Our ocean observatory samples sections that are too long and too frequent for a research ship. We need an underwater ocean glider that works them alone and reports by satellite.

1. We need 30 a year. This is a premium product: a lost glider costs us more than a well-built one.
2. It dives to 1,000 m in sea water again and again, sealed to IP68, at -2 to 40 °C.
3. It covers 4,000 km at about 0.25 m/s on one set of batteries, with a 24 V main supply.
4. It glides down and up at any pitch from 20° to 40° and turns both ways. Weed or fishing line must not jam its steering.
5. At the surface the antenna's tip stands at least 0.5 m clear of the water.
6. Dry mass is at most 52 kg. Ready to launch, it fits a cradle space 3.3 m long, 1.15 m wide and 0.5 m high.
7. A small boat's crew can hoist its whole weight by one line.
8. It carries our sensors:
   - a conductivity sail with a foot of 52 by 70 mm, in clean flow
   - an oxygen optode, 36 mm across and 72 mm long
   - a light meter, 48 mm across, looking up
   - an optical puck, 63 mm across, looking down
   - an acoustic transducer at the bow.

   Hull fittings use 7/16-20 UNF threads.
9. We can trim it for water of 1,018 to 1,030 kg/m³ without newly machined parts.
10. It is switched on and off, and tested over RS-232, with the hull sealed.
11. Sensor plugs can be reached on deck without breaking a watertight joint. Batteries are changed in our workshop with hand tools.

---

**What 1,000 m and 4,000 km ask**

The sea presses with 1,025 × 9.81 × 1,000 = 10 MPa. At a 20° glide a dive covers 2 × 1,000 / tan 20° = 5.5 km, so the range takes about 730 dives. At 0.25 m/s that is 185 days.

I choose primary lithium DD cells. The 24 V pack of 42 cells holds 24 V × 160 Ah = 13.8 MJ, or 19 kJ a dive. A separate 10 V pack of 12 cells holds 3.2 MJ, which is 0.2 W on average. The sensors and modem can therefore run only while they sample or call, and each of your sensors has its own switch.

**Moving oil against the sea**

A glider sinks and rises by changing its volume. The simplest engine is a motor-driven piston that faces the sea. At a 140 mm effective bore it would have to push 10 MPa × 15,400 mm² = 154 kN, so it loses.

Instead a small pump moves oil from a reservoir inside the hull to a rubber bladder outside.

- **Volume:** the reservoir sweeps 850 cm³ in 55 mm, worth 0.87 kg of buoyancy. Most of it serves the surface, where it lifts the antenna.
- **Pump:** it moves 0.045 cm³ a turn and needs 0.045 cm³ × 10 MPa / 2π = 0.07 N m before losses. The motor gives 0.17 N m through 2.8:1, or 0.48 N m. At 2,000 rpm a full stroke takes just over nine minutes.
- **Return:** a latching valve lets the oil back, driven by the sea and by a partial vacuum in the hull. A 0.8 mm orifice limits the flow at depth. It also makes the return slow at the surface, by estimate several minutes.

A rolling diaphragm seals the reservoir, so no sliding seal wears. Two potentiometers on opposite sides read the piston.

**Steering with the battery**

A moving rudder needs a drive out in the sea or a shaft sealed against 10 MPa, and weed can jam it. I keep wings and rudder fixed and move the 24 V pack, about 12 kg with its frame.

- **Pitch:** the pack slides 120 mm on a hollow shaft. Hanging vertically it needs 12 × 9.81 = 118 N. The motor's 0.1 N m, doubled by gears onto a 2 mm lead, gives 0.2 × 2π / 0.002 = 630 N before losses; I count on 300 N.
- **Roll:** the frame swings ±50° in two 6804 bearings. Each carries up to about 90 N of weight across the shaft, with the pack at the end of its travel. One takes about 130 N endwise when the glider hangs from its hoist. A brass keel lowers the pack's centre of mass. Cells and keel give (9.2 kg × 14 mm + 1.6 kg × 83 mm) × 9.81 = 2.6 N m at most. The gearmotor gives 1.2 N m × 5 = 6 N m before losses.

Both drives have power-off brakes, so holding an attitude costs no energy. Two 12 mm guide rods pass the roll torque to the pack. The two main harnesses and the antenna's lead run through the shaft's 14 mm bore, clear of the moving pack.

**A dry hull inside a wet skin**

One shell could be both pressure hull and streamlined body. The bladder, plugs and sensors would then stand out in the flow, and the long curves would all be pressure-tight machining. I separate the two.

The pressure hull is four sections of 6061-T6 aluminium, turned because 30 a year repays no forging die. Ring ribs are left between arched bays. At mid-bay the battery section is 6.2 mm thick: 10 × 125 / 6.2 = 202 MPa, even if the ribs carried nothing. The tapered bow section reaches about 220 MPa by the same rule, against a yield of 240. That margin is thin: buckling and the stress at the ribs have to be worked out before release, and then need a pressure test.

Each joint has one face O-ring, 3 mm cord in a 2.3 mm groove, which is 23% squeeze. The sea closes the joints, so the six M5 bolts of each only squeeze the ring and bear the hoist's pull: at most 820 N with the bays full, or 137 N a bolt. The plugs of the sail, optode, light meter and puck sit in the aft endcap, which keeps threaded ports out of the thin barrel.

**Skin, wings and tail**

The skin floods, so it carries no depth pressure, only flow, handling and the pull of the hoist. Hand-laid fibreglass would be stiffer but takes hours a piece. Two rotomoulded HDPE shells, 4.5 mm thick, suit this volume. The mould leaves the inside loose in size, so the seats are bored to a 4 mm wall.

- The two hatches are thermoformed ABS, 3 mm thick.
- Wings, rudder and sensor mounts are sintered PA12, which needs no tool and is close to neutral in water.
- Two syntactic foam blocks float the tail.

**Antenna and hoist**

With the bladder full and the pack forward, the glider hangs nose down. A mast and antenna reach 1 m beyond the tail cone. The 25 by 1.5 mm aluminium tube yields at about 240 MPa × 614 mm³ = 147 N m.

The hoisting line sits in a notch in the rudder. The glider's 590 N and 230 N of water in its full bays, acting 45 mm off the axis, put 820 × 45 / 37 = 997 N across each of two M6 bolts 37 mm apart, besides a direct pull of 410 N each. They pass through the solid acetal shoe that also holds the mast. The bolts and four M4 screws hand the pull on to the plastic tail cone, and eight more M4 screws hand it to the endcap.

On the line the glider hangs nose down and drains through a 20 mm hole in its nose. The flooded bays hold about 23 litres. At a mean 4 m/s the hole passes 314 mm² × 0.6 × 4 m/s = 0.75 litre a second, so they empty in about half a minute. An 8 mm hole would take over three minutes, and the crew would lift most of the water.

**Frames, gears and wiring**

Flat frames are laser-cut aluminium, then bored and drilled, because the bearing seats need more accuracy than the laser gives. Gears are hobbed: stainless pinions against brass or aluminium wheels. Bushes and piston are turned acetal, which runs dry. The electronics tray is folded 2 mm sheet.

Motors, pumps, valves, bearings, ball screw, cells, connectors and sensors are bought. The hatch sensors' leads have spare turns, so a hatch can be laid aside while still plugged in. The hoses behind the engine fold up as it goes in.

**Building and opening it**

The battery shifter, bulkhead and electronics form one cartridge. It runs on the bench, then slides into the battery hull from aft. The bow section goes over the electronics and bolts on from outside at its waist. The endcap comes last, with the oil engine already filled; its harnesses are joined 140 mm short of the seat.

To change the main battery, both fairings, the bow section and the endcap come off, because the bulkhead's screws are reached from ahead, and the cartridge is drawn. Each half of the pack comes out sideways after its plug and two tie rods.

**Check against the brief**

The change named in point 6 is not yet in the model: it still has the full-length battery hull with all its cells.

1. Thirty a year, premium: the processes suit the volume; not costed.
2. Depth, sealing and temperature: to be tested. Worst simple wall stress is about 220 MPa of 240.
3. Range and speed: to be tested. Pumping all 850 cm³ at full depth is 8.5 kJ of hydraulic work, from 19 kJ a dive. The booster pump takes up to 24 V × 0.3 A × 570 s = 4.1 kJ more. Whether the rest covers the losses, and what speed the drag allows, must be settled by calculation before release. The 24 V supply is met.
4. Glide and turning: to be tested. Level trim puts the pack 12 mm aft of mid travel, which leaves 48 mm for the climb. That shifts the whole glider's centre of mass 12 × 48 / 60 = 9.6 mm. A 40° climb then allows it only 9.6 / tan 40° = 11 mm below the centre of buoyancy, and less as the bladder lifts the tail. Its actual height is still to be worked out. No moving part of the steering is exposed to weed: met.
5. Antenna height: to be tested; I estimate 0.65 m. It takes most of the engine's oil, so little is left for a light surface layer. Each kg/m³ less there costs 58 g of lift; how much the antenna can spare is to be calculated.
6. Mass: missed, at about 60 kg with oil and cables. Thinner walls alone would not help, because a neutral glider must weigh what it displaces; the hull would have to shrink by some 8 litres. Before release that means a shorter battery hull with fewer cells, which costs range and may break the 4,000 km of point 3; how much has to be worked out. Or would you accept 60 kg? Size: met, at 2.96 by 1.01 by 0.45 m in a space of 3.3 by 1.15 by 0.5 m.
7. Hoist: to be tested with a proof pull. The flooded bays must drain during the lift, or their water adds to the load. Through the 20 mm hole in the nose that takes about half a minute by calculation, which is to be timed in the same test. The proof pull must cover the glider with its bays full, plus the usual lifting margin.
8. Sensors and threads: met, with seats for the 52 by 70 mm foot, 36 by 72 mm optode, 48 mm meter and 63 mm puck, and 7/16-20 UNF hull ports. Clean flow: met, as the sail stands ahead of the other sensors on the skin. The bow transducer sits behind the HDPE nose, so its signal through that wall is to be tested.
9. Trim: met by calculation. One lead strip is 0.14 kg in water, or 2.4 kg/m³ over 58 litres. Three strips off suit 1,018 and two more suit 1,030.
10. RS-232 port in the tail: met. A magnet works reed switches on the main board. They lie 50 mm or more inside the skin, so switching is to be tested.
11. Sensor plugs under the hatches: met. Battery change with hand tools: met, though it means taking off both fairings and opening the aft and middle joints.

design.py (build123d, millimetres) builds the pieces and their assembly, and ends with product, the parts list, where each made piece names the folder of its shop programs. Its other words: bodies: what moves as one, the first standing still; joins: how the copies of a body hold; joints: a tree, each at 0 in the pose drawn; stops: copies that meet at the end of a range; couples: gears, screws, belts and cables; springs: their two ends; cables: drawn only; order: each copy with the way it comes from, and how far; show: about six seconds of the product at work; flexes: a piece that bends as the hinge; yearly: how many are made in a year; spec: the ratings, loads, sizes and flows of such a product; drives: what moves each axis; balances: it walks, flies, swims or balances; unit: two parts of one bought reducer or screw. Part 1 of 5:

FILE: design.py
"""Hull coordinates: x to port, y up, z the station, forward from the end of the tail boom."""
import math
from functools import cache
from typing import NamedTuple

from build123d import *


FORE, AFT, UP, DOWN, PORT, STARBOARD = (0, 0, 1), (0, 0, -1), (0, 1, 0), (0, -1, 0), (1, 0, 0), (-1, 0, 0)
EDGE = 0.5  # lead-in chamfer
KNURL, BEARING_GRIP, DOWEL_GRIP = 0.09, 0.016, 0.03  # interference of knurled parts in plastics, of outer rings in their seats, and of pins
PITCHES = {2: 0.4, 3: 0.5, 4: 0.7, 5: 0.8, 6: 1, 8: 1.25, 10: 1, 12: 1, 11.11: 1.27, 24: 1.5}
CLEARANCE = {2: 2.4, 3: 3.4, 4: 4.5, 5: 5.5, 6: 6.6}
PORT_THREAD = 11.11  # 7/16-20 UNF, the thread of underwater bulkhead connectors


def polar(r, angle, centre=(0, 0)):
    """A place round the hull: the angle runs from the top toward port."""
    return (centre[0] + r * math.sin(math.radians(angle)), centre[1] + r * math.cos(math.radians(angle)))


def circle_of(r, count, first=0, centre=(0, 0)):
    return [polar(r, first + 360 * k / count, centre) for k in range(count)]


def both_sides(*places):
    return [(side * x, y) for x, y in places for side in (1, -1)]


def bays(start, end, count, depth, land=4):
    """Arched wall panels between ring ribs, from one point of a bore to another."""
    step = (end[1] - start[1] + land) / count
    rib = lambda z: start[0] + (end[0] - start[0]) * (z - start[1]) / (end[1] - start[1])
    radius = round((step - land) ** 2 / (8 * depth) + depth / 2, 1)
    mouths = [start[1] + k * step for k in range(count)]
    return [p for z in mouths for p in ((rib(z), z), (rib(z + step - land), z + step - land, radius))]


# Fairings: two tangent ogives and a straight band, a round nose and a hollow neck into the boom
FAIRING_R, FAIRING_WALL, JOINT, BAND, BOOM_R = 150, 4.5, 806, (700, 881), 34
SEAT_WALL, SEAT_SLIP = 4, 0.2  # the moulded wall is bored to this where it slips over the hull's flanges and the mast shoe
AFT_OGIVE, FORE_OGIVE, NECK, TIP = 1400, 4330, 190, 28
NECK_SLOPE = math.acos(1 - (FAIRING_R - BOOM_R) / (AFT_OGIVE + NECK))
TIP_SLOPE = math.acos((FORE_OGIVE - FAIRING_R) / (FORE_OGIVE - TIP))
BOOM_LENGTH = BAND[0] - (AFT_OGIVE + NECK) * math.sin(NECK_SLOPE)
LENGTH = BAND[1] + (FORE_OGIVE - TIP) * math.sin(TIP_SLOPE) + TIP
RING_SCREW_ANGLES = [22.5 + 45 * k for k in range(8)]
AFT_RING, FORE_RING = 787, 827
VENT_D = 20  # flood hole in the nose; on the hoist it drains both bays in half a minute

# Hatches: three (half width, station) points of the side edge
HATCH_T, HATCH_CORNERS, HATCH_GAP = 3, (24, 17), 0.6
RECESS_DRAFT = 35  # the powder needs a sloped step
HATCH_SIDE = [(87, 772), (75, 540), (19, 262)]
WINDOW_SIDE, WINDOW_CORNER = [(67, 750), (55, 540), (11, 292)], 9  # the opening under it
HATCH_SCREWS = [*both_sides((27, 761), (76, 729), (68, 569), (42, 394)), (0, 274)]
HATCH_VENTS, HATCH_VENT_D = both_sides((58, 734)), 12

# Wings and rudder
SPAN, WING_AT = 1013, 516
WING_ROOT, WING_TIP = (543, 748), (526, 648)  # trailing and leading edge
WING_ROOT_T, WING_TIP_T, TRAILING_T = 19, 10, 1.2
WING_BLEND = [(-5, 40, 0), (3, 31, 0), (9, 23, 0), (20, WING_ROOT_T, 4)]  # out from the flange, thickness, sweep
FLANGE_LENGTH, FLANGE_WIDTH, FLANGE_T, FLANGE_CORNER = 236, 70, 3.5, 8
WING_SCREWS = [(y, s) for y in (26, -26) for s in (537, 603, 669, 735)]
DOUBLER, DOUBLER_W, DOUBLER_T, DOUBLER_SCREWS = (530, 748), 100, 8, [(0, 570), (0, 702)]  # the skin is clamped between it and the wing's flange
RUDDER_SPAN, RUDDER_AT, RUDDER_ROOT, RUDDER_TIP, RUDDER_T, RUDDER_TIP_T = 444, 56, 92, 42, 10.4, 5
RUDDER_SHOULDER, RUDDER_NEST = 54, 38  # half the parallel middle; its slant in the printer
AXIS_HEIGHT = RUDDER_SPAN / 2
RUDDER_BOLTS, RUDDER_BOLT = (67, 104), 6  # from port
RUDDER_SLOT, RUDDER_SLOT_W, RUDDER_TANG, RUDDER_TANG_T = (51, 160), 11.6, (51.3, 122), 11.2
RUDDER_EYES = [(-45, 147, 16), (207, 94, 4)]  # height, station and diameter of the notch for the lifting line, and of the hole at the tip

# Mast
MAST_D, MAST_WALL, MAST_REACH, ANTENNA_LENGTH = 25, 1.5, 1000, 120
SHOE_CONE, SHOE_PLUG, SHOE_FLOOR, SHOE_R = 36, 118, 16, BOOM_R - SEAT_WALL - SEAT_SLIP
SHOE_SCREW_AT, SHOE_SCREW_ANGLES = 8, (112.5, -112.5)
BOOM_SCREWS = [(s, a) for s in (30, 100) for a in (150, -150)]  # with the rudder's bolts they pass a hoist from the shoe to the boom
SERIAL_R, SERIAL_ANGLE, SERIAL_SEAT, SERIAL_SEAT_D = 21, 40, -12, 12
SERIAL_PORT = polar(SERIAL_R, SERIAL_ANGLE)
WAY_AT, WAY_W, WAY_FLOOR, WAY_WINDOW_AT, WAY_WINDOW_W = 11, 13, 8, 33, 22  # both leads lie in a groove in the shoe's port cheek; a window joins it to the bore
# The ferrule bears the tube's 145 N m at 160 MPa against a yield of 205; a breaking crest gives half of that, and 150 MPa in its rounded corners
FERRULE_THREAD, FERRULE_COLLAR, FERRULE_STUD, FERRULE_SPIGOT, FERRULE_BORE = 24, 18, 38, 45, 12
FERRULE_R, FERRULE_RELIEF_R, FERRULE_FILLET, FERRULE_GROOVE = 14, 1.5, 1, (0.4, 3, 5)  # groove round the collar: depth, from, to
FERRULE_NOSE_R, FERRULE_NOSE, MAST_LOCK_AT, MAST_LOCK = 10.9, 10, 7, 16  # a set screw under the boom bears on the plain nose
MAST_AT = -SHOE_CONE - FERRULE_COLLAR
MAST_LENGTH = MAST_REACH - FERRULE_COLLAR - ANTENNA_LENGTH
TAG_TIES, TAG_ANGLE = (-291, -344), 80
SHOE_OUT = [(16, -SHOE_CONE), (BOOM_R - 2, -2, 70), (BOOM_R - 2, 0), (SHOE_R, 0), (SHOE_R, SHOE_PLUG - 1), (SHOE_R - 1, SHOE_PLUG)]
SHOE_THREAD_END, SHOE_BORE, SHOE_BORE_END = 14, FERRULE_THREAD - PITCHES[FERRULE_THREAD], WAY_WINDOW_AT + WAY_WINDOW_W / 2 + 2
SHOE_IN = [(FERRULE_THREAD / 2, -SHOE_CONE), (FERRULE_THREAD / 2, SHOE_THREAD_END), (SHOE_BORE / 2, SHOE_THREAD_END), (SHOE_BORE / 2, SHOE_BORE_END), (0, SHOE_BORE_END)]
SPIGOT_R = MAST_D / 2 - MAST_WALL - 0.1
FERRULE_OUT = [(SPIGOT_R - EDGE, -FERRULE_SPIGOT), (SPIGOT_R, EDGE - FERRULE_SPIGOT), (SPIGOT_R, -FERRULE_FILLET), (SPIGOT_R + FERRULE_FILLET, 0, -FERRULE_FILLET), (FERRULE_R, 0), (FERRULE_R, FERRULE_COLLAR),
               (FERRULE_NOSE_R + FERRULE_RELIEF_R, FERRULE_COLLAR), (FERRULE_THREAD / 2, FERRULE_COLLAR + FERRULE_RELIEF_R), (FERRULE_THREAD / 2, FERRULE_COLLAR + FERRULE_STUD - 1.1), (FERRULE_NOSE_R, FERRULE_COLLAR + FERRULE_STUD),
               (FERRULE_NOSE_R, FERRULE_COLLAR + FERRULE_STUD + FERRULE_NOSE - EDGE), (FERRULE_NOSE_R - EDGE, FERRULE_COLLAR + FERRULE_STUD + FERRULE_NOSE)]
FERRULE_RELIEF = (FERRULE_NOSE_R, FERRULE_COLLAR, FERRULE_COLLAR + 2 * FERRULE_RELIEF_R)  # floor, from, to

# Sensors and their mounts
SAIL_AT, SAIL_STALK, SAIL_W, SAIL_FLOOR, SAIL_FOOT, SAIL_FOOT_T, SAIL_AXIS, SAIL_TIP = 824, 66, 24, 134, 52, 7, 202, 955
SAIL_CORNER, SAIL_SCREWS = 6.5, both_sides((19, 829))
SAIL_HEAD, SAIL_GUARD_D, SAIL_BEAD, SAIL_SLOTS, SAIL_SLOT = 42, 22, 3, (50, 72, 94), (11, 8)  # the head steps down to the guard, whose mouth has a bead
METER_AT, METER_D, METER_FOOT, METER_TOP, METER_COLLAR = 668, 48, 127, 220, (52, 131, 168)  # collar: diameter, foot, top
PUCK_AT, PUCK_D, PUCK_FOOT, PUCK_TOP, PUCK_COLLAR = 468, 63, 106, 165, (69, 106, 163)
PUCK_MOUTH_ROUND, PUCK_DRAIN_D, PUCK_DRAIN_UP, PUCK_DRAIN_ANGLE = 2, 7, 143, 130  # the drain looks aft and to starboard
COLLAR_RIM, COLLAR_SCREW_UP = 6, 5
OPTODE_AT, OPTODE_LENGTH, OPTODE_D, OPTODE_AXIS = 490, 72, 36, 175
CRADLE_AT, CRADLE_LENGTH, CRADLE_W, CLAMP_W, CLAMP_T, CLAMP_FLOOR = 540, 46, 34, 9, 0.7, 151
STRIP_AT, STRIP_LENGTH, STRIP_W, STRIP_T, STRIP_FLOOR = 439, 164, 40, 9, 137
BAR_AT, BAR_LENGTH, BAR_W, BAR_FLOOR, BAR_TOP = 495, 148, 32, 131, 149
BAR_HOLE_D, BAR_HOLE_PITCH, BAR_HOLE_DEPTH = 3, 16, 8  # two in each end
MOUNT_SCREWS = {s: [(0, s - 11), (0, s + 5)] for s in (STRIP_AT, BAR_AT)} | {CRADLE_AT: [(0, CRADLE_AT - 15), (0, CRADLE_AT + 15)]}
OPTODE_PLUG, OPTODE_LEAD_AT, OPTODE_LEAD_HOLE_D, BEDDING = 56, 398, 19, 0.1  # the hole passes the lead's inner plug

# Trim: in water of 1025 kg/m3 it hangs level and neutral with the bladder a sixth full and the pack 12 aft of mid travel; the rest lifts the antenna and half the rudder clear
FOAM_AT, FOAM_LENGTH, FOAM_W, FOAM_BACK = 200, 329, 170, 60
FOAM_COLLAR, FOAM_BORE, FOAM_SPLIT = 40, 70, 1  # the blocks' tails are two halves of a collar round the leads, and prop each other in the cone
FOAM_SLOPE = [(FOAM_BACK, 240), (46, FOAM_COLLAR)]  # aft of the bladder the back runs inward
FOAM_SCREWS, SCREW_SUNK = both_sides((14, 521)), 0.3  # under the wing's flange
# Ballast is set for each mission by strips on the battery hull: one of lead is 0.14 kg in water, or 2.4 kg/m3 of the sea's density
FLOAT_AT, FLOAT_LENGTH, FLOAT_T, FLOAT_ARC, FLOAT_COUNT = 900, 160, 12, 46, 3
WEIGHT_AT, WEIGHT_LENGTH, WEIGHT_T, WEIGHT_ARC, WEIGHT_COUNT = 934, 180, 3, 12, 4
STRIP_GAP, STRAPS, STRAP_W, STRAP_T = 0.6, (950, 1045), 9, 1.5  # the gap in degrees

# Pressure hull: at 1000 m it stays under 170 MPa (200 in the corner of the spider's seat) against a yield of 240, and shrinks 0.1 at the roll frame's seats and 0.25 between them
HULL_R, HULL_WALL, FLANGE_R, FIT = 125, 7, FAIRING_R - SEAT_WALL - SEAT_SLIP, 0.05
ENDCAP_AT, ENDCAP_FLOOR, DOME, DOME_R, ENDCAP_FLANGE, SPIGOT = 610, 18, 105, 96, 26, 5
BOSS, BOSS_R, BOSS_FOOT_R = 8, 34, 43  # it thickens the floor round the bladder's port
ENDCAP_LENGTH, ENGINE_SEAT, ENGINE_SEAT_R, ENDCAP_MOUTH_R = JOINT - ENDCAP_AT, 176, 113, 104
BATTERY_LENGTH, BATTERY_FLANGE, SPIDER_SEAT, SPIDER_SEAT_R, BORE_LIP_R, RIB_R, BULKHEAD_R, NECK_R, INNER_FLANGE = 448, 30, 20, 119, 111, 114, 110, 96, 12
BATTERY_BAY, CONE_BAY = 4.8, 7  # depth of the arches between the ribs
CONE_LENGTH, NOSE_LAND, NOSE_R, NOSE_NECK_R, NOSE_LENGTH, NOSE_FLOOR = 346, 16, 80, 55, 60, 44
CONE_FLANGE, WAIST_R, WAIST, WAIST_RIB_R = 10, 114, 97, 101.5  # the waist lets a key reach the hull bolts from outside
CONE_AT = JOINT + BATTERY_LENGTH
NOSE_AT = CONE_AT + CONE_LENGTH
CORD, GROOVE_W, GROOVE_DEPTH = 3, 4, 2.3
AFT_SEAL_R, MID_SEAL_R, NOSE_SEAL_R = 124.5, 111.5, 72.5
AFT_BOLTS, MID_BOLTS, NOSE_BOLTS = circle_of(135.5, 6, 30), circle_of(119.5, 6, 30), circle_of(62, 6, 30)
PORTS = circle_of(55, 8, 22.5)
FLOOD_D, FLOOD_R = 14, 136
FLOOD_HOLES = [polar(FLOOD_R, 7.5 * k) for k in range(3, 46) if k % 6 != 3 and k % 8 != 4]  # through both flanges, clear of sail, screws and bolts
ANODE_D, ANODE_LENGTH, ANODE_THREAD = 16, 14, 12  # 74 g of zinc give the stainless fittings 8 mA for ten months; bare threads and flange faces bond the hull's sections
AFT_ANODES, FORE_ANODES = both_sides((24, 0)), [polar(FLOOD_R, a) for a in (120, 240)]
BARREL_R = HULL_R - HULL_WALL
ENDCAP_OUT = [(BOSS_R, -BOSS), (BOSS_FOOT_R, 0), (math.sqrt(HULL_R ** 2 - DOME ** 2), 0), (HULL_R, DOME, HULL_R), (HULL_R, ENDCAP_LENGTH - ENDCAP_FLANGE), (FLANGE_R - 1, ENDCAP_LENGTH - ENDCAP_FLANGE),
              (FLANGE_R, ENDCAP_LENGTH - ENDCAP_FLANGE + 1), (FLANGE_R, ENDCAP_LENGTH - EDGE), (FLANGE_R - EDGE, ENDCAP_LENGTH), (SPIDER_SEAT_R - FIT, ENDCAP_LENGTH),
              (SPIDER_SEAT_R - FIT, ENDCAP_LENGTH + SPIGOT - EDGE), (SPIDER_SEAT_R - FIT - EDGE, ENDCAP_LENGTH + SPIGOT)]
ENDCAP_IN = [(0, ENDCAP_FLOOR), (BARREL_R - DOME_R + math.sqrt(DOME_R ** 2 - (DOME - ENDCAP_FLOOR) ** 2), ENDCAP_FLOOR), (BARREL_R, DOME, DOME_R), (BARREL_R, ENGINE_SEAT - 34),
             (ENDCAP_MOUTH_R, ENGINE_SEAT - 10), (ENDCAP_MOUTH_R, ENGINE_SEAT), (ENGINE_SEAT_R, ENGINE_SEAT), (ENGINE_SEAT_R, ENDCAP_LENGTH + SPIGOT - EDGE),
             (ENGINE_SEAT_R + EDGE, ENDCAP_LENGTH + SPIGOT)]
BATTERY_OUT = [(FLANGE_R - EDGE, 0), (FLANGE_R, EDGE), (FLANGE_R, BATTERY_FLANGE - 1), (FLANGE_R - 1, BATTERY_FLANGE), (HULL_R, BATTERY_FLANGE),
               (HULL_R, BATTERY_LENGTH - EDGE), (HULL_R - EDGE, BATTERY_LENGTH)]
BATTERY_IN = [(SPIDER_SEAT_R + EDGE, 0), (SPIDER_SEAT_R, EDGE), (SPIDER_SEAT_R, SPIDER_SEAT), (BORE_LIP_R, SPIDER_SEAT), (BORE_LIP_R, 33),
              *bays((RIB_R, 38), (RIB_R, 416), 8, BATTERY_BAY), (BORE_LIP_R, 421), (BORE_LIP_R, 423), (BULKHEAD_R, 425), (BULKHEAD_R, BATTERY_LENGTH - INNER_FLANGE), (NECK_R, BATTERY_LENGTH - INNER_FLANGE),
              (NECK_R, BATTERY_LENGTH - EDGE), (NECK_R + EDGE, BATTERY_LENGTH)]
CONE_OUT = [(NECK_R - FIT - EDGE, -SPIGOT), (NECK_R - FIT, EDGE - SPIGOT), (NECK_R - FIT, 0), (HULL_R - EDGE, 0), (HULL_R, EDGE), (HULL_R, CONE_FLANGE),
            (WAIST_R, CONE_FLANGE), (WAIST_R, WAIST), (NOSE_R, CONE_LENGTH)]
MOUTH_R, MOUTH_ROUND = NECK_R - 5, 3  # the edge that the leads pass is rounded
CONE_IN = [(MOUTH_R + MOUTH_ROUND, -SPIGOT), (MOUTH_R, MOUTH_ROUND - SPIGOT, -MOUTH_ROUND), (MOUTH_R, 8), *bays((WAIST_RIB_R, 19), (WAIST_RIB_R, WAIST - 2), 2, CONE_BAY), *bays((WAIST_RIB_R, WAIST + 2), (69.5, 326), 5, CONE_BAY),
           (69.5, CONE_LENGTH - INNER_FLANGE), (NOSE_NECK_R, CONE_LENGTH - INNER_FLANGE), (NOSE_NECK_R, CONE_LENGTH - EDGE), (NOSE_NECK_R + EDGE, CONE_LENGTH)]
TRAY_SEAT_R = NOSE_NECK_R - 4
NOSE_OUT = [(NOSE_NECK_R - FIT - EDGE, -SPIGOT), (NOSE_NECK_R - FIT, EDGE - SPIGOT), (NOSE_NECK_R - FIT, 0), (NOSE_R - EDGE, 0), (NOSE_R, EDGE), (NOSE_R, NOSE_LAND), (36, NOSE_LENGTH, 62)]
NOSE_IN = [(TRAY_SEAT_R + 2, -SPIGOT), (TRAY_SEAT_R, -1), (TRAY_SEAT_R, 26), (33, NOSE_FLOOR), (0, NOSE_FLOOR)]
TRANSPONDER_D, TRANSPONDER_T, TRANSPONDER_SCREWS = 58, 18, both_sides((22, 0))
TRANSPONDER_AT = NOSE_AT + NOSE_FLOOR - TRANSPONDER_T
FORE_FAIRING_SEATS = [(FAIRING_R - SEAT_WALL, JOINT, BATTERY_FLANGE + 1)]  # radius, first station, length
AFT_FAIRING_SEATS = [(FAIRING_R - SEAT_WALL, JOINT - ENDCAP_FLANGE - 1, ENDCAP_FLANGE + 1), (BOOM_R - SEAT_WALL, 0, SHOE_PLUG)]

# Mass shifter
ROLL_RANGE, ROLL_STOP, PITCH_TRAVEL, SCREW_LEAD = 50, 53, 120, 2
FRAME_T, PLATE_T, PACK_PLATE_T = 10, 8, 6
SPIDER_AT, BULKHEAD_AT = JOINT + SPIDER_SEAT - FRAME_T, CONE_AT - INNER_FLANGE - FRAME_T
SPIDER_ANGLES, SPIDER_ARM, SPIDER_HUB_R, SPIDER_SCREW_R = (60, 180, 300), 26, 27, 115
SPIDER_SCREWS = [polar(SPIDER_SCREW_R, a) for a in SPIDER_ANGLES]
ROLL_BEARING, SCREW_BEARING = (20, 23.8, 32, 7), (6, 8.9, 15, 5)  # 6804 and 696: bore, inner ring, outside, width
CELL_D, CELL_PITCH, CELL_LAYER = 33.5, 34, 114  # DD cells with their insulators and sponge end pads
ROW = CELL_PITCH * math.sqrt(3) / 2
BIG_PACK = [(k * CELL_PITCH, row * ROW) for row, ks in ((-2, (-2, -1, 0, 1, 2)), (-1, (-2.5, -1.5, -0.5, 0.5, 1.5, 2.5)), (0, (-2, -1, 1, 2)), (1, (-2.5, -1.5, -0.5, 0.5, 1.5, 2.5))) for k in ks]
SLEEVE_R, PACK_LENGTH = CELL_D / 2 + 0.5, 2 * CELL_LAYER
# The pack is two like halves of three strings of seven cells, each with its own socket. With the cartridge drawn, a half comes out sideways once its plug and its two tie rods are off,
# so that frame and harnesses stay together
PACK_SOCKET, PACK_SOCKET_SIZE, PACK_PLUG = (CELL_PITCH, ROW + SLEEVE_R + 5), (14, 12, 12), (10, 8, 14)
CONTACT_GRIP = 0.05
BUSH_FLANGE, BUSH_LENGTH, BUSH_BARB, BUFFER = 1.5, 12, 0.3, 2.5
ROD_AT = SPIDER_AT + FRAME_T + 4 + PLATE_T
ROD_LENGTH = PACK_LENGTH + PITCH_TRAVEL + 2 * (PACK_PLATE_T + BUSH_FLANGE + BUFFER)
ROLL_PLATE_AT, PACK_AT = ROD_AT + ROD_LENGTH, ROD_AT + (ROD_LENGTH - PACK_LENGTH) / 2
PACK_END, GEAR_AT = PACK_AT + PACK_LENGTH, ROLL_PLATE_AT + PLATE_T
SHAFT_D, SHAFT_SEAT, SHAFT_BORE = 25, 22, 14
END_PLAY, SEAT_PLAY, SCREW_PLAY = 0.4, 0.2, 0.15  # a side; the first two outlast the hull's shrinking
ROD_D, RODS, SCREW, PITCH_POT = 12, both_sides((52, 66)), (0, 72), (-26, 72)
TIE_D = 12
TIE_NEST = math.sqrt((SLEEVE_R + TIE_D / 2) ** 2 - (CELL_PITCH / 2) ** 2)  # each rod lies in the hollow between two cells
TIES = both_sides((2 * CELL_PITCH, ROW + TIE_NEST), (1.5 * CELL_PITCH, -2 * ROW - TIE_NEST))
KEEL_W, KEEL_T, KEEL_BEVEL, KEEL_TOP = 64, 13, 3, -2 * ROW - SLEEVE_R
KEEL_SCREWS = both_sides((20, KEEL_TOP - KEEL_T / 2))
PACK_PLATE_R, PACK_PLATE_TOP, PACK_WINDOWS, PACK_WINDOW_D, NOTCH_W = 105, 96, both_sides((66, -14), (28, -48)), 38, 19
SHAFT_BUSH, ROD_BUSH = (SHAFT_D + 0.2, 29, 33), (ROD_D + 0.3, 16, 20)  # bore, seat, flange
NUT_SCREWS = circle_of(13.5, 2, 0, SCREW)
BACKLASH, HUB_LENGTH = 0.1, 7
PINION = dict(module=1, teeth=20, width=9, hub=16, bore=6)
PUMP_GEAR = dict(module=1, teeth=56, width=8, hub=16, bore=6)
SCREW_GEAR = dict(module=0.8, teeth=40, width=6, hub=16, bore=6)
PITCH_PINION = dict(module=0.8, teeth=20, width=7, hub=13, bore=3)
ROLL_GEAR = dict(module=1, teeth=100, width=8, bore=SHAFT_SEAT)
ROLL_GEAR_SCREWS, STOP_R, STOP_D, STOP_SLOT_W = circle_of(17.5, 3, 60), 36, 6, 7


def centres(a, b):
    return a["module"] * (a["teeth"] + b["teeth"]) / 2


PITCH_MOTOR = (SCREW[0] + centres(SCREW_GEAR, PITCH_PINION), SCREW[1])
PITCH_PILOT, PITCH_FACE_R, PILOT, FACE_R = 7, 6.5, 10, 10  # motor faces: pilot and screw circle
PITCH_MOTOR_SCREWS = circle_of(PITCH_FACE_R, 2, 0, PITCH_MOTOR)
ROLL_MOTOR_ANGLE, ROLL_POT_ANGLE = 144, 216
ROLL_MOTOR, ROLL_POT = (polar(centres(ROLL_GEAR, PINION), a) for a in (ROLL_MOTOR_ANGLE, ROLL_POT_ANGLE))
BULKHEAD_WINDOWS, BULKHEAD_WINDOW_D = [polar(75, a) for a in (104, -70, -104)], 36
LOOM_D, LOOM_ANGLE, LOOM_HOLE_D, LOOM_SLOT_R, LOOM_SLOT_W = 7.6, 17, 11, 85.5, 27  # the roll frame's three leads swing in a slot of the bulkhead
LOOM_GAP, LOOM_HOLE = 4.4, polar(92, LOOM_ANGLE)  # they are laid in sideways, with their plugs on
# A cranked guide takes them past the pitch pinion, inward, and through the necks of both hulls; it swings 3 clear of the inner one
GUIDE_LENGTH, GUIDE_CRANK, GUIDE_DROP, GUIDE_BEND, GUIDE_FLARE, GUIDE_SLIT = CONE_AT + 14 - ROLL_PLATE_AT, (26.5, 46.5), 12, 20, 1.5, 3.6
BULKHEAD_SCREWS, DOWEL, DOWEL_D, DOWEL_LENGTH = circle_of(103, 3, LOOM_ANGLE + 60), polar(103, 180), 4, 16
SHAFT_AFT, SHAFT_FORE = SPIDER_AT + FRAME_T + END_PLAY - ROD_AT, BULKHEAD_AT - END_PLAY - ROD_AT
JOURNAL, FORE_JOURNAL, JOURNAL_R, SEAT_R = 9, 11.5, ROLL_BEARING[0] / 2 - 0.005, SHAFT_SEAT / 2 - 0.01
CIRCLIP_AT, CIRCLIP_T, CIRCLIP_GROOVE_R, CIRCLIP_GROOVE_W = BULKHEAD_AT + ROLL_BEARING[3] + END_PLAY + 0.2, 1.2, 9.5, 1.3  # DIN 471 for a shaft of 20
SHAFT_OUT = [(JOURNAL_R - EDGE, SHAFT_AFT - JOURNAL), (JOURNAL_R, SHAFT_AFT - JOURNAL + EDGE), (JOURNAL_R, SHAFT_AFT), (SEAT_R - 0.3, SHAFT_AFT), (SEAT_R, SHAFT_AFT + EDGE), (SEAT_R, 0), (SHAFT_D / 2, 0),
             (SHAFT_D / 2, ROD_LENGTH), (SEAT_R, ROD_LENGTH), (SEAT_R, SHAFT_FORE - EDGE), (SEAT_R - 0.3, SHAFT_FORE), (JOURNAL_R, SHAFT_FORE),
             (JOURNAL_R, SHAFT_FORE + FORE_JOURNAL - EDGE), (JOURNAL_R - EDGE, SHAFT_FORE + FORE_JOURNAL)]
SHAFT_IN = [(SHAFT_BORE / 2 + 1, SHAFT_OUT[0][1]), (SHAFT_BORE / 2, SHAFT_OUT[0][1] + 1), (SHAFT_BORE / 2, SHAFT_OUT[-1][1] - 1), (SHAFT_BORE / 2 + 1, SHAFT_OUT[-1][1])]

# Buoyancy engine
SWEPT, RESERVOIR, BORE_R, PISTON_R, MEMBRANE = 850e3, (0, 16), 72, 68, 0.8
STROKE = round(SWEPT / (math.pi * ((BORE_R + PISTON_R) / 2) ** 2), 1)
OVERRUN = 3  # the bladder is empty and shut while the piston still has this to go, so the sea's pressure never stands on the reservoir
ENGINE_AT, ENGINE_T, CAN_WALL, CAN_FLANGE_R, CAN_FLANGE_T, LIP_R, HEAD_T, PISTON_LENGTH = ENDCAP_AT + ENGINE_SEAT, 6, 3, 86.5, 6, 56, 6, 57
BONNET_LENGTH, SEAL_RECESS_R, SEAL_RECESS = 96, 77.5, 0.65
BONNET_AT = ENGINE_AT - BONNET_LENGTH
CROWN_AT = ENGINE_AT - CAN_FLANGE_T - PISTON_LENGTH - OVERRUN - STROKE / 2
CYLINDER_AT = CROWN_AT - STROKE / 2 - MEMBRANE - HEAD_T
CYLINDER_LENGTH, CAN_R = BONNET_AT - CYLINDER_AT, BORE_R + CAN_WALL
CYLINDER_OUT = [(CAN_R - 1, 0), (CAN_R, 1), (CAN_R, CYLINDER_LENGTH - CAN_FLANGE_T), (CAN_FLANGE_R, CYLINDER_LENGTH - CAN_FLANGE_T), (CAN_FLANGE_R, CYLINDER_LENGTH)]
CYLINDER_IN = [(0, HEAD_T), (BORE_R, HEAD_T), (BORE_R, CYLINDER_LENGTH - SEAL_RECESS - EDGE), (BORE_R + EDGE, CYLINDER_LENGTH - SEAL_RECESS), (SEAL_RECESS_R, CYLINDER_LENGTH - SEAL_RECESS), (SEAL_RECESS_R, CYLINDER_LENGTH)]
BONNET_OUT = [(CAN_FLANGE_R, 0), (CAN_FLANGE_R, CAN_FLANGE_T), (CAN_R, CAN_FLANGE_T), (CAN_R, BONNET_LENGTH - EDGE), (CAN_R - EDGE, BONNET_LENGTH)]
BONNET_IN = [(BORE_R + EDGE, 0), (BORE_R, EDGE), (BORE_R, BONNET_LENGTH - CAN_FLANGE_T), (LIP_R, BONNET_LENGTH - CAN_FLANGE_T), (LIP_R, BONNET_LENGTH)]
PISTON_OUT = [(PISTON_R - 2, 0), (PISTON_R, 2, 2), (PISTON_R, PISTON_LENGTH - 10), (BORE_R - 0.3, PISTON_LENGTH - 10), (BORE_R - 0.3, PISTON_LENGTH - 1), (BORE_R - 1.3, PISTON_LENGTH)]
SPRING_D, SPRING_WIRE, SPRING_COILS, SPRING_FREE, SPRING_SEAT, CROWN_T = 51, 3, 11, 170, 2, 6  # 30 to 64 N: it keeps the piston on the diaphragm, and the roll inflated
SPRING_SEAT_D, SPRING_AT = SPRING_D + 1, CROWN_AT + CROWN_T - SPRING_SEAT
SPRING_LENGTH = ENGINE_AT + SPRING_SEAT - SPRING_AT
PISTON_IN = [(0, CROWN_T - SPRING_SEAT), (SPRING_SEAT_D / 2, CROWN_T - SPRING_SEAT), (SPRING_SEAT_D / 2, CROWN_T), (PISTON_R - 4, CROWN_T), (PISTON_R - 4, PISTON_LENGTH)]
CAN_SCREWS, LIP_SCREWS, ELBOWS = circle_of(81.5, 8, 22.5), circle_of(63, 4, 45), both_sides((24, -50))
BLEED_ELBOW, FILL_VALVE, FILL_BARB = (0, 62), (-74, 62), 8  # the circuit is pumped down, filled with 0.9 litre and bled at the reservoir's highest point
FEELER_AT, FEELER_D, FEELER_SLOT_W = PISTON_LENGTH - 5, 3, 5
LEVEL_POT_R, LEVEL_POT_LENGTH = CAN_R + 7, 78
LEVEL_POT_SCREWS = both_sides((LEVEL_POT_R, RESERVOIR[1] + 4), (LEVEL_POT_R, RESERVOIR[1] - 4))
PUMP_MOTOR, PUMP_ANGLE, BOOSTER, FILTER, PUMP_LENGTH = (0, -82), 73, (-42, -68), (72, -42), 60
PUMP = polar(centres(PINION, PUMP_GEAR), PUMP_ANGLE, PUMP_MOTOR)
FILTER_ANGLE = math.degrees(math.atan2(FILTER[0] - PUMP[0], FILTER[1] - PUMP[1]))
PUMP_PORT_R, FILTER_PORT_R, NIPPLE = 8, 5.5, 6
LINE_D, LINE_WALL, LINE_LEG, LINE_BEND = 4, 0.5, 10, 10
LINE_SPAN = math.dist(PUMP, FILTER) - PUMP_PORT_R - FILTER_PORT_R
ENGINE_SCREWS, ENGINE_VENT_D = circle_of(108.5, 4, 45), 40
ENGINE_WINDOWS, ENGINE_WINDOW_D = [(-84, -26), (88, -12)], 22
COVER_WALL, COVER_ROOM, COVER_HEIGHT, COVER_FOOT, COVER_LUG_R = 2, 1.5, 21, 3, 6.5  # it shuts the pump's gears in
PAN_R, PAN_WALL, PAN_ARC = 45, 3, 200  # its fence keeps the harnesses' slack round the axis, and ends 3 short of the spider
COVER_SCREWS = [polar(PAN_R + 8, 262), polar(18, 270, PUMP_MOTOR), polar(36.5, 76, PUMP)]
HARNESS_D, HARNESS_CLIPS = 5, [((-36, 8), 6), ((36, 8), 11.5)]  # place and height
MANIFOLD_AT, MANIFOLD = ENDCAP_AT + ENDCAP_FLOOR, (52, 40, 22)
MANIFOLD_SCREWS, GALLERY_D, MANIFOLD_SEAL_R, RETURN_X = [(0, 14.5), (0, -14.5)], 3, 8, -15.4
VALVE_STUD, VALVE_NOSE_D, VALVE_SEAT = 8, 8, 21  # the cartridge's nose seals in a bore between the gallery and the return
# Bleed: at the surface the vacuum's 0.31 bar draw 1.9 cm3/s of cold oil (30 cSt) through valve, orifice and a return of 4 bore; at 1000 m it is 43 cm3/s, with under 3 bar
# in the return, so below 200 m the valve is opened only in pulses of 50 ms (2 cm3)
ORIFICE_D, ORIFICE_BODY, RETURN_HOSE = 0.8, [(10, 6), (6, 8)], 6
BLADDER_R, BLADDER_LENGTH, BLADDER_NECK, BLADDER_STEM, BLADDER_WALL = 38, 162, 22, 22, 3  # at mid stroke it holds half of what the piston sweeps
BLADDER_OUT = [(PORT_THREAD / 2, -BLADDER_STEM), (PORT_THREAD / 2, 0), (11, 0), (11, BLADDER_NECK), (BLADDER_R, BLADDER_NECK + BLADDER_R, BLADDER_R),
               (BLADDER_R, BLADDER_LENGTH - BLADDER_R), (0, BLADDER_LENGTH, BLADDER_R)]
CLIP_D, CLIP_HEIGHT, COAX_CLIP, COUPLER_LENGTH = 10, 8, (62, 8), 26  # the antenna's lead parts on the open face of the engine plate

# Electronics
TRAY_AT, TRAY_END, TRAY_T, TRAY_BEND, DECK, TRAY_W, TRAY_SIDE = CONE_AT - INNER_FLANGE, NOSE_AT - 4, 2, 2, 18, 110, 30
# The tray hangs from the bulkhead by its lug and a foot on each side wall: with the 10 V pack (7 N m) it stays under 50 MPa, and its nose drops under 1 mm
TRAY_LUG_W, TRAY_LUG_H, TRAY_NOSE_W, TRAY_NOSE_H, TRAY_SIDES, CLINCH_HOLE = 88, 21, 64, 32, (TRAY_AT + 7, NOSE_AT - 19), 5.4
TRAY_ROOT, TRAY_HAUNCH, TRAY_FOOT_W, TRAY_FOOT_H = 48, (1276, 1330), 19, 34  # the side walls' depth at the bulkhead, and where they taper
TRAY_SCREWS, FOOT_SCREWS, SUPPORT_SCREWS, SUPPORT_HOLE = both_sides((36, 32)), both_sides((44, -18)), both_sides((20, -3)), ((0, 24), 14)
SUPPORT_T, SUPPORT_LAND, SUPPORT_LENGTH, SUPPORT_TIP_R, SUPPORT_BORE_R = 8, 10, 24, 38, 35  # its cone finds the bow's neck from 17 off the axis
SUPPORT_OUT = [(TRAY_SEAT_R - 0.3 - EDGE, 0), (TRAY_SEAT_R - 0.3, EDGE), (TRAY_SEAT_R - 0.3, SUPPORT_LAND), (SUPPORT_TIP_R, SUPPORT_LENGTH)]
SUPPORT_IN = [(0, SUPPORT_T), (SUPPORT_BORE_R, SUPPORT_T), (SUPPORT_BORE_R, SUPPORT_LENGTH)]
TRAY_HOLES, TRAY_HOLE_D = [(0, 1272), *both_sides((32, 1272))], 20
MAIN_BOARD, MAIN_BOARD_AT, BOARD_T, STANDOFF = (190, 96), 1385, 1.6, 10
MAIN_BOARD_HOLES = [(u, v) for u in (-90, 0, 90) for v in (-43, 43)]
POST, POST_HEIGHT = (MAIN_BOARD_HOLES[3][1], MAIN_BOARD_AT), 30
AFT_BOARD, AFT_BOARD_Y, AFT_STANDOFF = (124, 50), 60, 12
AFT_BOARD_HOLES = [(u, v) for u in (-57, 57) for v in (-20, 20)]
SMALL_PACK_AT, SMALL_PACK_FRAME, SMALL_PACK_GAP = 1336, 8, 5  # the frames, which take the screws, lie beyond the cells
SMALL_PACK_LENGTH = PACK_LENGTH + 2 * SMALL_PACK_FRAME
SMALL_PACK = [(k * CELL_PITCH, -SLEEVE_R - SMALL_PACK_GAP - row * CELL_PITCH) for k in (-1, 0, 1) for row in (0, 1)]
SMALL_PACK_SCREWS = both_sides((30, SMALL_PACK_AT + SMALL_PACK_FRAME / 2), (30, SMALL_PACK_AT + SMALL_PACK_LENGTH - SMALL_PACK_FRAME / 2))
MODEM_AT, MODEM, COMPASS_AT, COMPASS = 1504, (70, 14, 36), 1544, (34, 12, 32)
MODEM_SCREWS, COMPASS_SCREWS = both_sides((40, MODEM_AT)), both_sides((21, COMPASS_AT))
# Sockets, in the boards' own coordinates
MAIN_SOCKETS = {"24 V": (-72, 38), "pitch motor": (-44, 40), "pitch pot": (-22, 40), "roll motor": (-86, 20), "harness power": (-86, -14), "roll pot": (-72, -40),
                "10 V": (-18, -40), "harness signal": (34, -40), "modem": (87, -22), "compass": (87, 2), "transducer": (87, 22)}
AFT_SOCKETS = {"harness power": (-24, -10), "harness signal": (22, -15), "pump": (-51, -3), "booster": (-46, 9), "valve": (-46, 19), "level 2": (-34, 19), "pressure": (-21, 19),
               "sail": (-7, 19), "optode": (8, 19), "meter": (23, 19), "serial": (38, 19), "puck": (55, 7), "level 1": (55, -7)}


class Drilling(NamedTuple):
    """A hole: its mouth, its way in, its size (the thread's, if it has a pitch) and its full depth."""
    at: tuple
    along: tuple
    d: float
    depth: float
    pitch: float = 0
    sink: float = 0
    ream: bool = False
    blind: bool = False


def clear(at, along, size, depth, sunk=False):
    return Drilling(tuple(at), tuple(along), CLEARANCE[size], depth, sink=round(2.24 * size + 0.04, 1) * sunk)


def tapped(at, along, size, depth, blind=True):
    return Drilling(tuple(at), tuple(along), size, depth, PITCHES[size], blind=blind)


def reamed(at, along, d, depth):
    return Drilling(tuple(at), tuple(along), d, depth, ream=True)


@cache
def drill_body(d, depth, pitch, sink, blind):
    core = (d - pitch) / 2
    floor = depth + 3 * pitch
    mouth = [(sink / 2 + 0.7, 0.7), (d / 2, (d - sink) / 2)] if sink else [(d / 2, 1.5)]
    end = [(d / 2, -depth), *([(core, -depth), (core, -floor)] if pitch else []), (0, -floor - 0.6 * core)] if blind else [(d / 2, -depth - 1), (0, -depth - 1)]
    with BuildPart() as body:
        with BuildSketch(Plane.XZ):
            Polygon((0, mouth[0][1]), *mouth, *end, align=None)
        revolve(axis=Axis.Z)
    return body.part


def drill(holes):
    """Cuts the holes from the part being built."""
    add([Location(Plane(h.at, z_dir=-Vector(h.along))) * drill_body(h.d, h.depth, h.pitch, h.sink, h.blind) for h in holes], mode=Mode.SUBTRACT)


def half_section(outside, inside=None):
    """A turned shape from its (radius, z) corners; a third number is the radius of the arc that ends there."""
    inside = inside or [(0, outside[0][1]), (0, outside[-1][1])]
    with BuildSketch(Plane.XZ) as section:
        with BuildLine():
            for side in (outside, inside):
                for a, b in zip(side, side[1:]):
                    RadiusArc(a[:2], b[:2], -b[2]) if len(b) > 2 else Line(a[:2], b[:2])
            for end in (0, -1):
                corners = [outside[end][:2], inside[end][:2]]
                if inside[end][0] == 0 < outside[end][0] and inside[end][1] != outside[end][1]:
                    corners.insert(1, (0, outside[end][1]))
                if corners[0] != corners[-1]:
                    Polyline(corners)
        make_face()
    return section.sketch


def steps_of(*lengths, start=0):
    """The corners of a stepped round part, from (diameter, length) pairs."""
    corners = []
    for d, length in lengths:
        corners += [(d / 2, start), (d / 2, start + length)]
        start += length
    return corners


def bore(d, outside):
    return [(d / 2, outside[0][1]), (d / 2, outside[-1][1])]


def annulus(r, width, z):
    with BuildSketch(Plane.XY.offset(z)) as ring:
        Circle(r + width / 2)
        Circle(r - width / 2, mode=Mode.SUBTRACT)
    return ring.sketch


# ---------------------------------------------------------------- the skin

def profile(station, depth=0):
    """Radius and outward normal of the skin from the boom to the band, so deep under its surface."""
    if not BOOM_LENGTH < station < BAND[0]:
        return (BOOM_R if station <= BOOM_LENGTH else FAIRING_R) - depth, Vector(PORT)
    slope = math.asin((BAND[0] - station) / (AFT_OGIVE - depth))
    if slope < NECK_SLOPE:
        return FAIRING_R - AFT_OGIVE + (AFT_OGIVE - depth) * math.cos(slope), Vector(math.cos(slope), 0, -math.sin(slope))
    slope = math.asin((station - BOOM_LENGTH) / (NECK + depth))
    return BOOM_R + NECK - (NECK + depth) * math.cos(slope), Vector(math.cos(slope), 0, -math.sin(slope))


def around(station, angle, depth=0):
    """A seat on the skin: its point and its outward normal."""
    r, normal = profile(station, depth)
    return Vector(*polar(r, angle), station), Vector(*polar(normal.X, angle), normal.Z)


def on_top(x, station, depth=0, turn=0):
    return around(station, turn + math.degrees(math.asin(x / profile(station, depth)[0])), depth)


def under(seat, depth, station=0):
    """The point so deep under a seat, counted from a piece's own station."""
    return seat[0] - seat[1] * depth - Vector(0, 0, station)


def skin_corners(fore, depth=0, past=0):
    """The profile of the fore or aft fairing, so deep under its surface; it runs past the open ends."""
    r, ogive, slope = FAIRING_R - depth, (FORE_OGIVE if fore else AFT_OGIVE) - depth, TIP_SLOPE if fore else NECK_SLOPE
    drop, run = ogive * (1 - math.cos(slope)), ogive * math.sin(slope)
    if fore:
        return [(r, JOINT - past), (r, BAND[1]), (r - drop, BAND[1] + run, ogive), (0, LENGTH - depth, TIP - depth)]
    return [(BOOM_R - depth, -past), (BOOM_R - depth, BOOM_LENGTH), (r - drop, BAND[0] - run, -NECK - depth), (r, BAND[0], ogive), (r, JOINT + past)]


@cache
def skin(fore, depth=0, past=0):
    with BuildPart() as body:
        revolve(half_section(skin_corners(fore, depth, past)), Axis.Z)
    return body.part.rotate(Axis.Z, 11)  # the seam lies clear of the hatches


def in_chords(corners, sag):
    """A profile with its arcs cut into straight runs that keep within sag of them."""
    points = [corners[0]]
    for a, b in zip(corners, corners[1:]):
        edge = RadiusArc(a[:2], b[:2], -b[2]) if len(b) > 2 else Line(a[:2], b[:2])
        count = math.ceil(edge.length / math.sqrt(8 * sag * abs(b[2]))) if len(b) > 2 else 1
        points += [(p.X, p.Y) for p in edge.positions([k / count for k in range(1, count + 1)]) if p.X > 1]
    return points


def panel_outline(edge, fore_corner, aft_corner, grow=0):
    """Seen from above: x and station."""
    with BuildSketch() as outline:
        with BuildLine():
            port, starboard = (ThreePointArc([(side * x, s) for x, s in edge]) for side in (1, -1))
            Line(port @ 0, starboard @ 0)
            Line(port @ 1, starboard @ 1)
        make_face()
        fillet(outline.vertices().group_by(Axis.Y)[-1], fore_corner)
        fillet(outline.vertices().group_by(Axis.Y)[0], aft_corner)
        if grow:
            offset(amount=grow)
    return outline.sketch


def hatch_outline(grow=0):
    return panel_outline(HATCH_SIDE, *HATCH_CORNERS, grow)


def window_outline():
    return panel_outline(WINDOW_SIDE, WINDOW_CORNER, WINDOW_CORNER)


def upright(outline):
    with BuildPart() as prism:
        extrude(Plane.XZ * outline, amount=FAIRING_R + 20, dir=UP)
    return prism.part


def above_and_below(shape):
    return [shape, shape.rotate(Axis.Z, 180)]


def hatch_recesses(depth=0):
    """The two recesses that keep the hatches flush, with their sloped edges; a wall deep, the steps behind them."""
    count, slope = 120, math.tan(math.radians(RECESS_DRAFT))
    rim = [on_top(p.X, p.Y, HATCH_T) for p in hatch_outline(HATCH_GAP).wire().positions([k / count for k in range(count)])]
    rings = [[], []]
    for k, (point, normal) in enumerate(rim):
        out = (rim[(k + 1) % count][0] - rim[k - 1][0]).cross(normal).normalized()
        out *= math.copysign(1, out.dot(point - Vector(0, point.Y, HATCH_SIDE[1][1])))
        for ring, rise in zip(rings, (-0.5, HATCH_T + 0.5)):
            ring.append(point + out * (rise * slope + 0.66 * depth) + normal * (rise - depth))
    rings = [[Vector(p.X, 20, p.Z) for p in rings[0]], *rings, [Vector(p.X, FAIRING_R + 20, p.Z) for p in rings[1]]]
    room = Solid.make_loft([Wire([Edge.make_spline(ring, periodic=True, parameters=list(range(count + 1)))]) for ring in rings], ruled=True)
    return [part - skin(False, HATCH_T + depth) for part in above_and_below(room)]


HATCH_SEATS = [on_top(x, s, turn=turn) for turn in (0, 180) for x, s in HATCH_SCREWS]
WING_SEATS = [on_top(y, s, turn=turn) for turn in (90, -90) for y, s in WING_SCREWS]
FOAM_SEATS = [on_top(y, s, turn=turn) for turn in (90, -90) for y, s in FOAM_SCREWS]
DOUBLER_SEATS = [on_top(y, s, turn=turn) for turn in (90, -90) for y, s in DOUBLER_SCREWS]

AFT_RING_SEATS, FORE_RING_SEATS = ([around(s, a) for a in RING_SCREW_ANGLES] for s in (AFT_RING, FORE_RING))
SHOE_SEATS, BOOM_SEATS = [around(SHOE_SCREW_AT, a) for a in SHOE_SCREW_ANGLES], [around(*p) for p in BOOM_SCREWS]
RUDDER_SEATS = [around(s, 90) for s in RUDDER_BOLTS]
MOUNT_SEATS = {s: [on_top(*p) for p in places] for s, places in MOUNT_SCREWS.items()}
INSERT_D, RUDDER_INSERT_D = 5.6, 8  # the holes for heat-set inserts M4 and M6; their knurls, 6.3 and 8.7 across, melt into the wall and are left off
RUDDER_INSERT_SEATS, RUDDER_INSERT_SUNK, RUDDER_INSERT_LENGTH = [around(s, -90) for s in RUDDER_BOLTS], BOOM_R - SHOE_R + 0.5, 12


def skin_holes(seats, size, depth):
    return [clear(p, -n, size, depth, sunk=True) for p, n in seats]


FORE_FAIRING_HOLES = [*skin_holes(FORE_RING_SEATS, 4, FAIRING_WALL), Drilling((0, 0, LENGTH), AFT, VENT_D, FAIRING_WALL + 2)]
SUNK_HOLES = [clear(under(seat, SCREW_SUNK), -seat[1], 4, FAIRING_WALL, sunk=True) for seat in FOAM_SEATS + DOUBLER_SEATS]
AFT_FAIRING_HOLES = [*skin_holes(AFT_RING_SEATS + BOOM_SEATS, 4, FAIRING_WALL), *skin_holes(SHOE_SEATS, 3, FAIRING_WALL), *skin_holes(RUDDER_SEATS, RUDDER_BOLT, FAIRING_WALL),
                     *[Drilling(tuple(under(seat, HATCH_T)), tuple(-seat[1]), INSERT_D, FAIRING_WALL) for seat in HATCH_SEATS],
                     *[clear(p, -n, 4, FAIRING_WALL) for p, n in WING_SEATS]]


def sail_notch():
    with BuildSketch(Plane.XZ) as notch:
        with Locations((0, SAIL_AT)):
            SlotOverall(SAIL_STALK + 2, SAIL_W + 2, rotation=90)
    return notch.sketch


def rudder_slot():
    with BuildSketch(Plane.XZ) as slot:
        with Locations((0, sum(RUDDER_SLOT) / 2)):
            SlotOverall(RUDDER_SLOT[1] - RUDDER_SLOT[0], RUDDER_SLOT_W, rotation=90)
    return slot.sketch


def bore_seats(seats):
    """Cuts them from the fairing being built."""
    for r, station, length in seats:
        add(Pos(0, 0, station) * Solid.make_cylinder(r, length).rotate(Axis.Z, 11), mode=Mode.SUBTRACT)


def make_fore_fairing():
    inside = half_section(in_chords(skin_corners(True, FAIRING_WALL, 1), 0.05))  # the free side of the wall
    with BuildPart() as fairing:
        add(skin(True))
        revolve(inside, Axis.Z, mode=Mode.SUBTRACT)
        bore_seats(FORE_FAIRING_SEATS)
        extrude(sail_notch(), amount=FAIRING_R + 5, dir=UP, mode=Mode.SUBTRACT)
        drill(FORE_FAIRING_HOLES)
    return fairing.part


def make_aft_fairing():
    with BuildPart() as room:
        add(skin(False, FAIRING_WALL, 1))
        add(hatch_recesses(FAIRING_WALL), mode=Mode.SUBTRACT)
    with BuildPart() as fairing:
        add(skin(False))
        add(hatch_recesses(), mode=Mode.SUBTRACT)
        add(room.part, mode=Mode.SUBTRACT)
        bore_seats(AFT_FAIRING_SEATS)
        add(above_and_below(upright(window_outline())), mode=Mode.SUBTRACT)
        extrude(sail_notch(), amount=FAIRING_R + 5, dir=UP, mode=Mode.SUBTRACT)
        extrude(rudder_slot(), amount=RUDDER_SHOULDER, both=True, mode=Mode.SUBTRACT)
        drill(AFT_FAIRING_HOLES)
        with Locations([Plane(h.at, z_dir=-Vector(h.along)) for h in SUNK_HOLES]):
            CounterSinkHole(SUNK_HOLES[0].d / 2, SUNK_HOLES[0].sink / 2, 20, 90)
    return fairing.part


def upright_hole(x, station, d):
    return Drilling((x, on_top(x, station)[0].Y + 3, station), DOWN, d, HATCH_T + 7)


HATCH_HOLES = [*skin_holes(HATCH_SEATS[:len(HATCH_SCREWS)], 4, HATCH_T), *[Drilling(tuple(p), tuple(-n), HATCH_VENT_D, HATCH_T) for p, n in (on_top(*v) for v in HATCH_VENTS)]]
TOP_HATCH_HOLES = [*HATCH_HOLES, *[Drilling(tuple(p), tuple(-n), 4, HATCH_T) for seats in MOUNT_SEATS.values() for p, n in seats], upright_hole(0, OPTODE_LEAD_AT, OPTODE_LEAD_HOLE_D)]
TOP_HATCH_OPENING, BOTTOM_HATCH_OPENING = (METER_AT, METER_COLLAR[0] + 0.6), (PUCK_AT, PUCK_COLLAR[0] + 0.6)


def hatch(holes, opening):
    with BuildPart() as panel:
        with BuildSketch(Plane.XZ):
            add(hatch_outline())
            with Locations(Location((0, opening[0]), 30)):
                Circle(opening[1] / 2, mode=Mode.SUBTRACT)
        extrude(amount=FAIRING_R + 5, dir=UP)
        add(skin(False), mode=Mode.INTERSECT)
        add(skin(False, HATCH_T), mode=Mode.SUBTRACT)
        drill(holes)
    return panel.part


def make_top_hatch():
    return hatch(TOP_HATCH_HOLES, TOP_HATCH_OPENING)


def make_bottom_hatch():
    return hatch(HATCH_HOLES, BOTTOM_HATCH_OPENING)


def foil(trailing, leading, across, thickness):
    """A symmetric four-digit section with a blunt trailing edge."""
    trailing, leading, across = Vector(trailing), Vector(leading), Vector(across)
    half = lambda u: thickness * (1.4845 * math.sqrt(u) - 0.63 * u - 1.758 * u ** 2 + 1.4215 * u ** 3 - 0.518 * u ** 4) * (1 - 0.3 * TRAILING_T / thickness) + u * TRAILING_T / 2
    spots = [(math.copysign(1, k), 1 - math.cos(k * math.pi / 20)) for k in range(-10, 11)]
    points = [leading + (trailing - leading) * u + across * (side * half(u)) for side, u in spots]
    return Wire([Edge.make_spline(points, parameters=list(range(len(points)))), Edge.make_line(points[-1], points[0])])


def make_wing():
    root = [(profile(s)[0] + FLANGE_T, s - WING_AT) for s in WING_ROOT]
    sections = [foil((root[0][0] + out, 0, root[0][1] - sweep / 4), (root[1][0] + out, 0, root[1][1] - sweep), UP, t) for out, t, sweep in WING_BLEND]
    sections.append(foil(*[(SPAN / 2, 0, s - WING_AT) for s in WING_TIP], UP, WING_TIP_T))
    with BuildPart() as wing:
        with BuildSketch(Plane.YZ):
            with Locations((0, FLANGE_LENGTH / 2)):
                RectangleRounded(FLANGE_WIDTH, FLANGE_LENGTH, FLANGE_CORNER)
        extrude(amount=FAIRING_R + 10)
        add(Pos(0, 0, -WING_AT) * skin(False, -FLANGE_T).rotate(Axis.Z, 180), mode=Mode.INTERSECT)
        add(Solid.make_loft(sections, ruled=True))
        add(Pos(0, 0, -WING_AT) * skin(False).rotate(Axis.Z, 180), mode=Mode.SUBTRACT)
        drill([clear(under(seat, -FLANGE_T, WING_AT), -seat[1], 4, FLANGE_T, sunk=True) for seat in WING_SEATS[:len(WING_SCREWS)]])
    return wing.part


def make_wing_doubler():
    """It lies on the inside of the aft fairing; headed inserts go in from its hollow side."""
    start, end = DOUBLER
    seats = [*WING_SEATS[:len(WING_SCREWS)], *DOUBLER_SEATS[:len(DOUBLER_SCREWS)]]
    with BuildPart() as doubler:
        with BuildSketch(Plane.YZ):
            with Locations((0, (end - start) / 2)):
                RectangleRounded(DOUBLER_W, end - start, FLANGE_CORNER)
        extrude(amount=FAIRING_R)
        add(Pos(0, 0, -start) * skin(False, FAIRING_WALL).rotate(Axis.Z, 180), mode=Mode.INTERSECT)
        add(Pos(0, 0, -start) * skin(False, FAIRING_WALL + DOUBLER_T).rotate(Axis.Z, 180), mode=Mode.SUBTRACT)
        drill([Drilling(tuple(under(seat, FAIRING_WALL, start)), tuple(-seat[1]), INSERT_D, DOUBLER_T) for seat in seats])
    return doubler.part


def make_rudder():  # it lies slanted, as it fits the printer
    nest = Rot(RUDDER_NEST - 90, 0, 0)
    rows = [(-RUDDER_SPAN / 2, RUDDER_TIP, RUDDER_TIP_T), (-RUDDER_SHOULDER, RUDDER_ROOT, RUDDER_T), (RUDDER_SHOULDER, RUDDER_ROOT, RUDDER_T), (RUDDER_SPAN / 2, RUDDER_TIP, RUDDER_TIP_T)]
    with BuildPart() as rudder:
        add(nest * Solid.make_loft([foil((0, y, 0), (0, y, chord), PORT, t) for y, chord, t in rows], ruled=True))
        with BuildSketch(Plane(nest * Plane.XZ.location)):
            with Locations((0, sum(RUDDER_TANG) / 2 - RUDDER_AT)):
                SlotOverall(RUDDER_TANG[1] - RUDDER_TANG[0], RUDDER_TANG_T, rotation=90)
        extrude(amount=SHOE_R, both=True)
        drill([Drilling(tuple((nest * Pos(RUDDER_TANG_T / 2, y, s - RUDDER_AT)).position), STARBOARD, d, RUDDER_TANG_T)
               for y, s, d in [*[(0, s, CLEARANCE[RUDDER_BOLT]) for s in RUDDER_BOLTS], *RUDDER_EYES]])
    return rudder.part


# ---------------------------------------------------------------- mast and sensor mounts

SHOE_HOLES = [*[tapped(under(seat, BOOM_R - SHOE_R), -seat[1], 3, 10) for seat in SHOE_SEATS], tapped((0, -SHOE_R, MAST_LOCK_AT), UP, 5, SHOE_R - FERRULE_NOSE_R - 1, blind=False),
              *[clear(under(seat, BOOM_R - SHOE_R), -seat[1], RUDDER_BOLT, 2 * SHOE_R) for seat in RUDDER_SEATS],
              *[Drilling(tuple(under(seat, BOOM_R - SHOE_R)), tuple(-seat[1]), RUDDER_INSERT_D, RUDDER_INSERT_LENGTH + 1.5, blind=True) for seat in RUDDER_INSERT_SEATS],
              *[tapped(under(seat, BOOM_R - SHOE_R), -seat[1], 4, 9) for seat in BOOM_SEATS]]
SERIAL_HOLE = tapped((*SERIAL_PORT, SERIAL_SEAT), FORE, 8, SHOE_FLOOR - SERIAL_SEAT, blind=False)


def way_window():
    with BuildSketch(Plane.YZ.offset(WAY_FLOOR)) as window:
        SlotCenterPoint((SERIAL_PORT[1] / 4, WAY_WINDOW_AT), (0, WAY_WINDOW_AT), WAY_WINDOW_W)
    return window.sketch


def make_mast_shoe():
    with BuildPart() as shoe:
        revolve(half_section(SHOE_OUT, SHOE_IN), Axis.Z)
        extrude(rudder_slot(), amount=BOOM_R, both=True, mode=Mode.SUBTRACT)
        with BuildSketch(Plane.XY.offset(SERIAL_SEAT)):
            SlotCenterPoint(polar(BOOM_R, SERIAL_ANGLE), SERIAL_PORT, SERIAL_SEAT_D)
        extrude(amount=-SHOE_CONE, mode=Mode.SUBTRACT)
        with BuildSketch(Plane.YZ.offset(WAY_FLOOR)):
            SlotCenterPoint((SERIAL_PORT[1], SHOE_PLUG), (SERIAL_PORT[1], WAY_AT + WAY_W / 2), WAY_W)
        extrude(amount=SHOE_R, mode=Mode.SUBTRACT)
        extrude(way_window(), amount=SHOE_R, mode=Mode.SUBTRACT)
        drill([*SHOE_HOLES, SERIAL_HOLE])
    return shoe.part


def make_mast_ferrule():
    depth, start, end = FERRULE_GROOVE
    with BuildPart() as ferrule:
        revolve(half_section(FERRULE_OUT, bore(FERRULE_BORE, FERRULE_OUT)), Axis.Z)
        extrude(annulus(FERRULE_R, 2 * depth, start), amount=end - start, mode=Mode.SUBTRACT)
        with BuildSketch(Plane.XZ):
            with Locations((FERRULE_RELIEF[0] + FERRULE_RELIEF_R, FERRULE_COLLAR + FERRULE_RELIEF_R)):
                Circle(FERRULE_RELIEF_R)
        revolve(axis=Axis.Z, mode=Mode.SUBTRACT)
    return ferrule.part


MAST_VENT = Drilling((0, MAST_D / 2, MAST_LENGTH - 34), DOWN, 3, MAST_WALL)  # lets the air out of the flooded tube
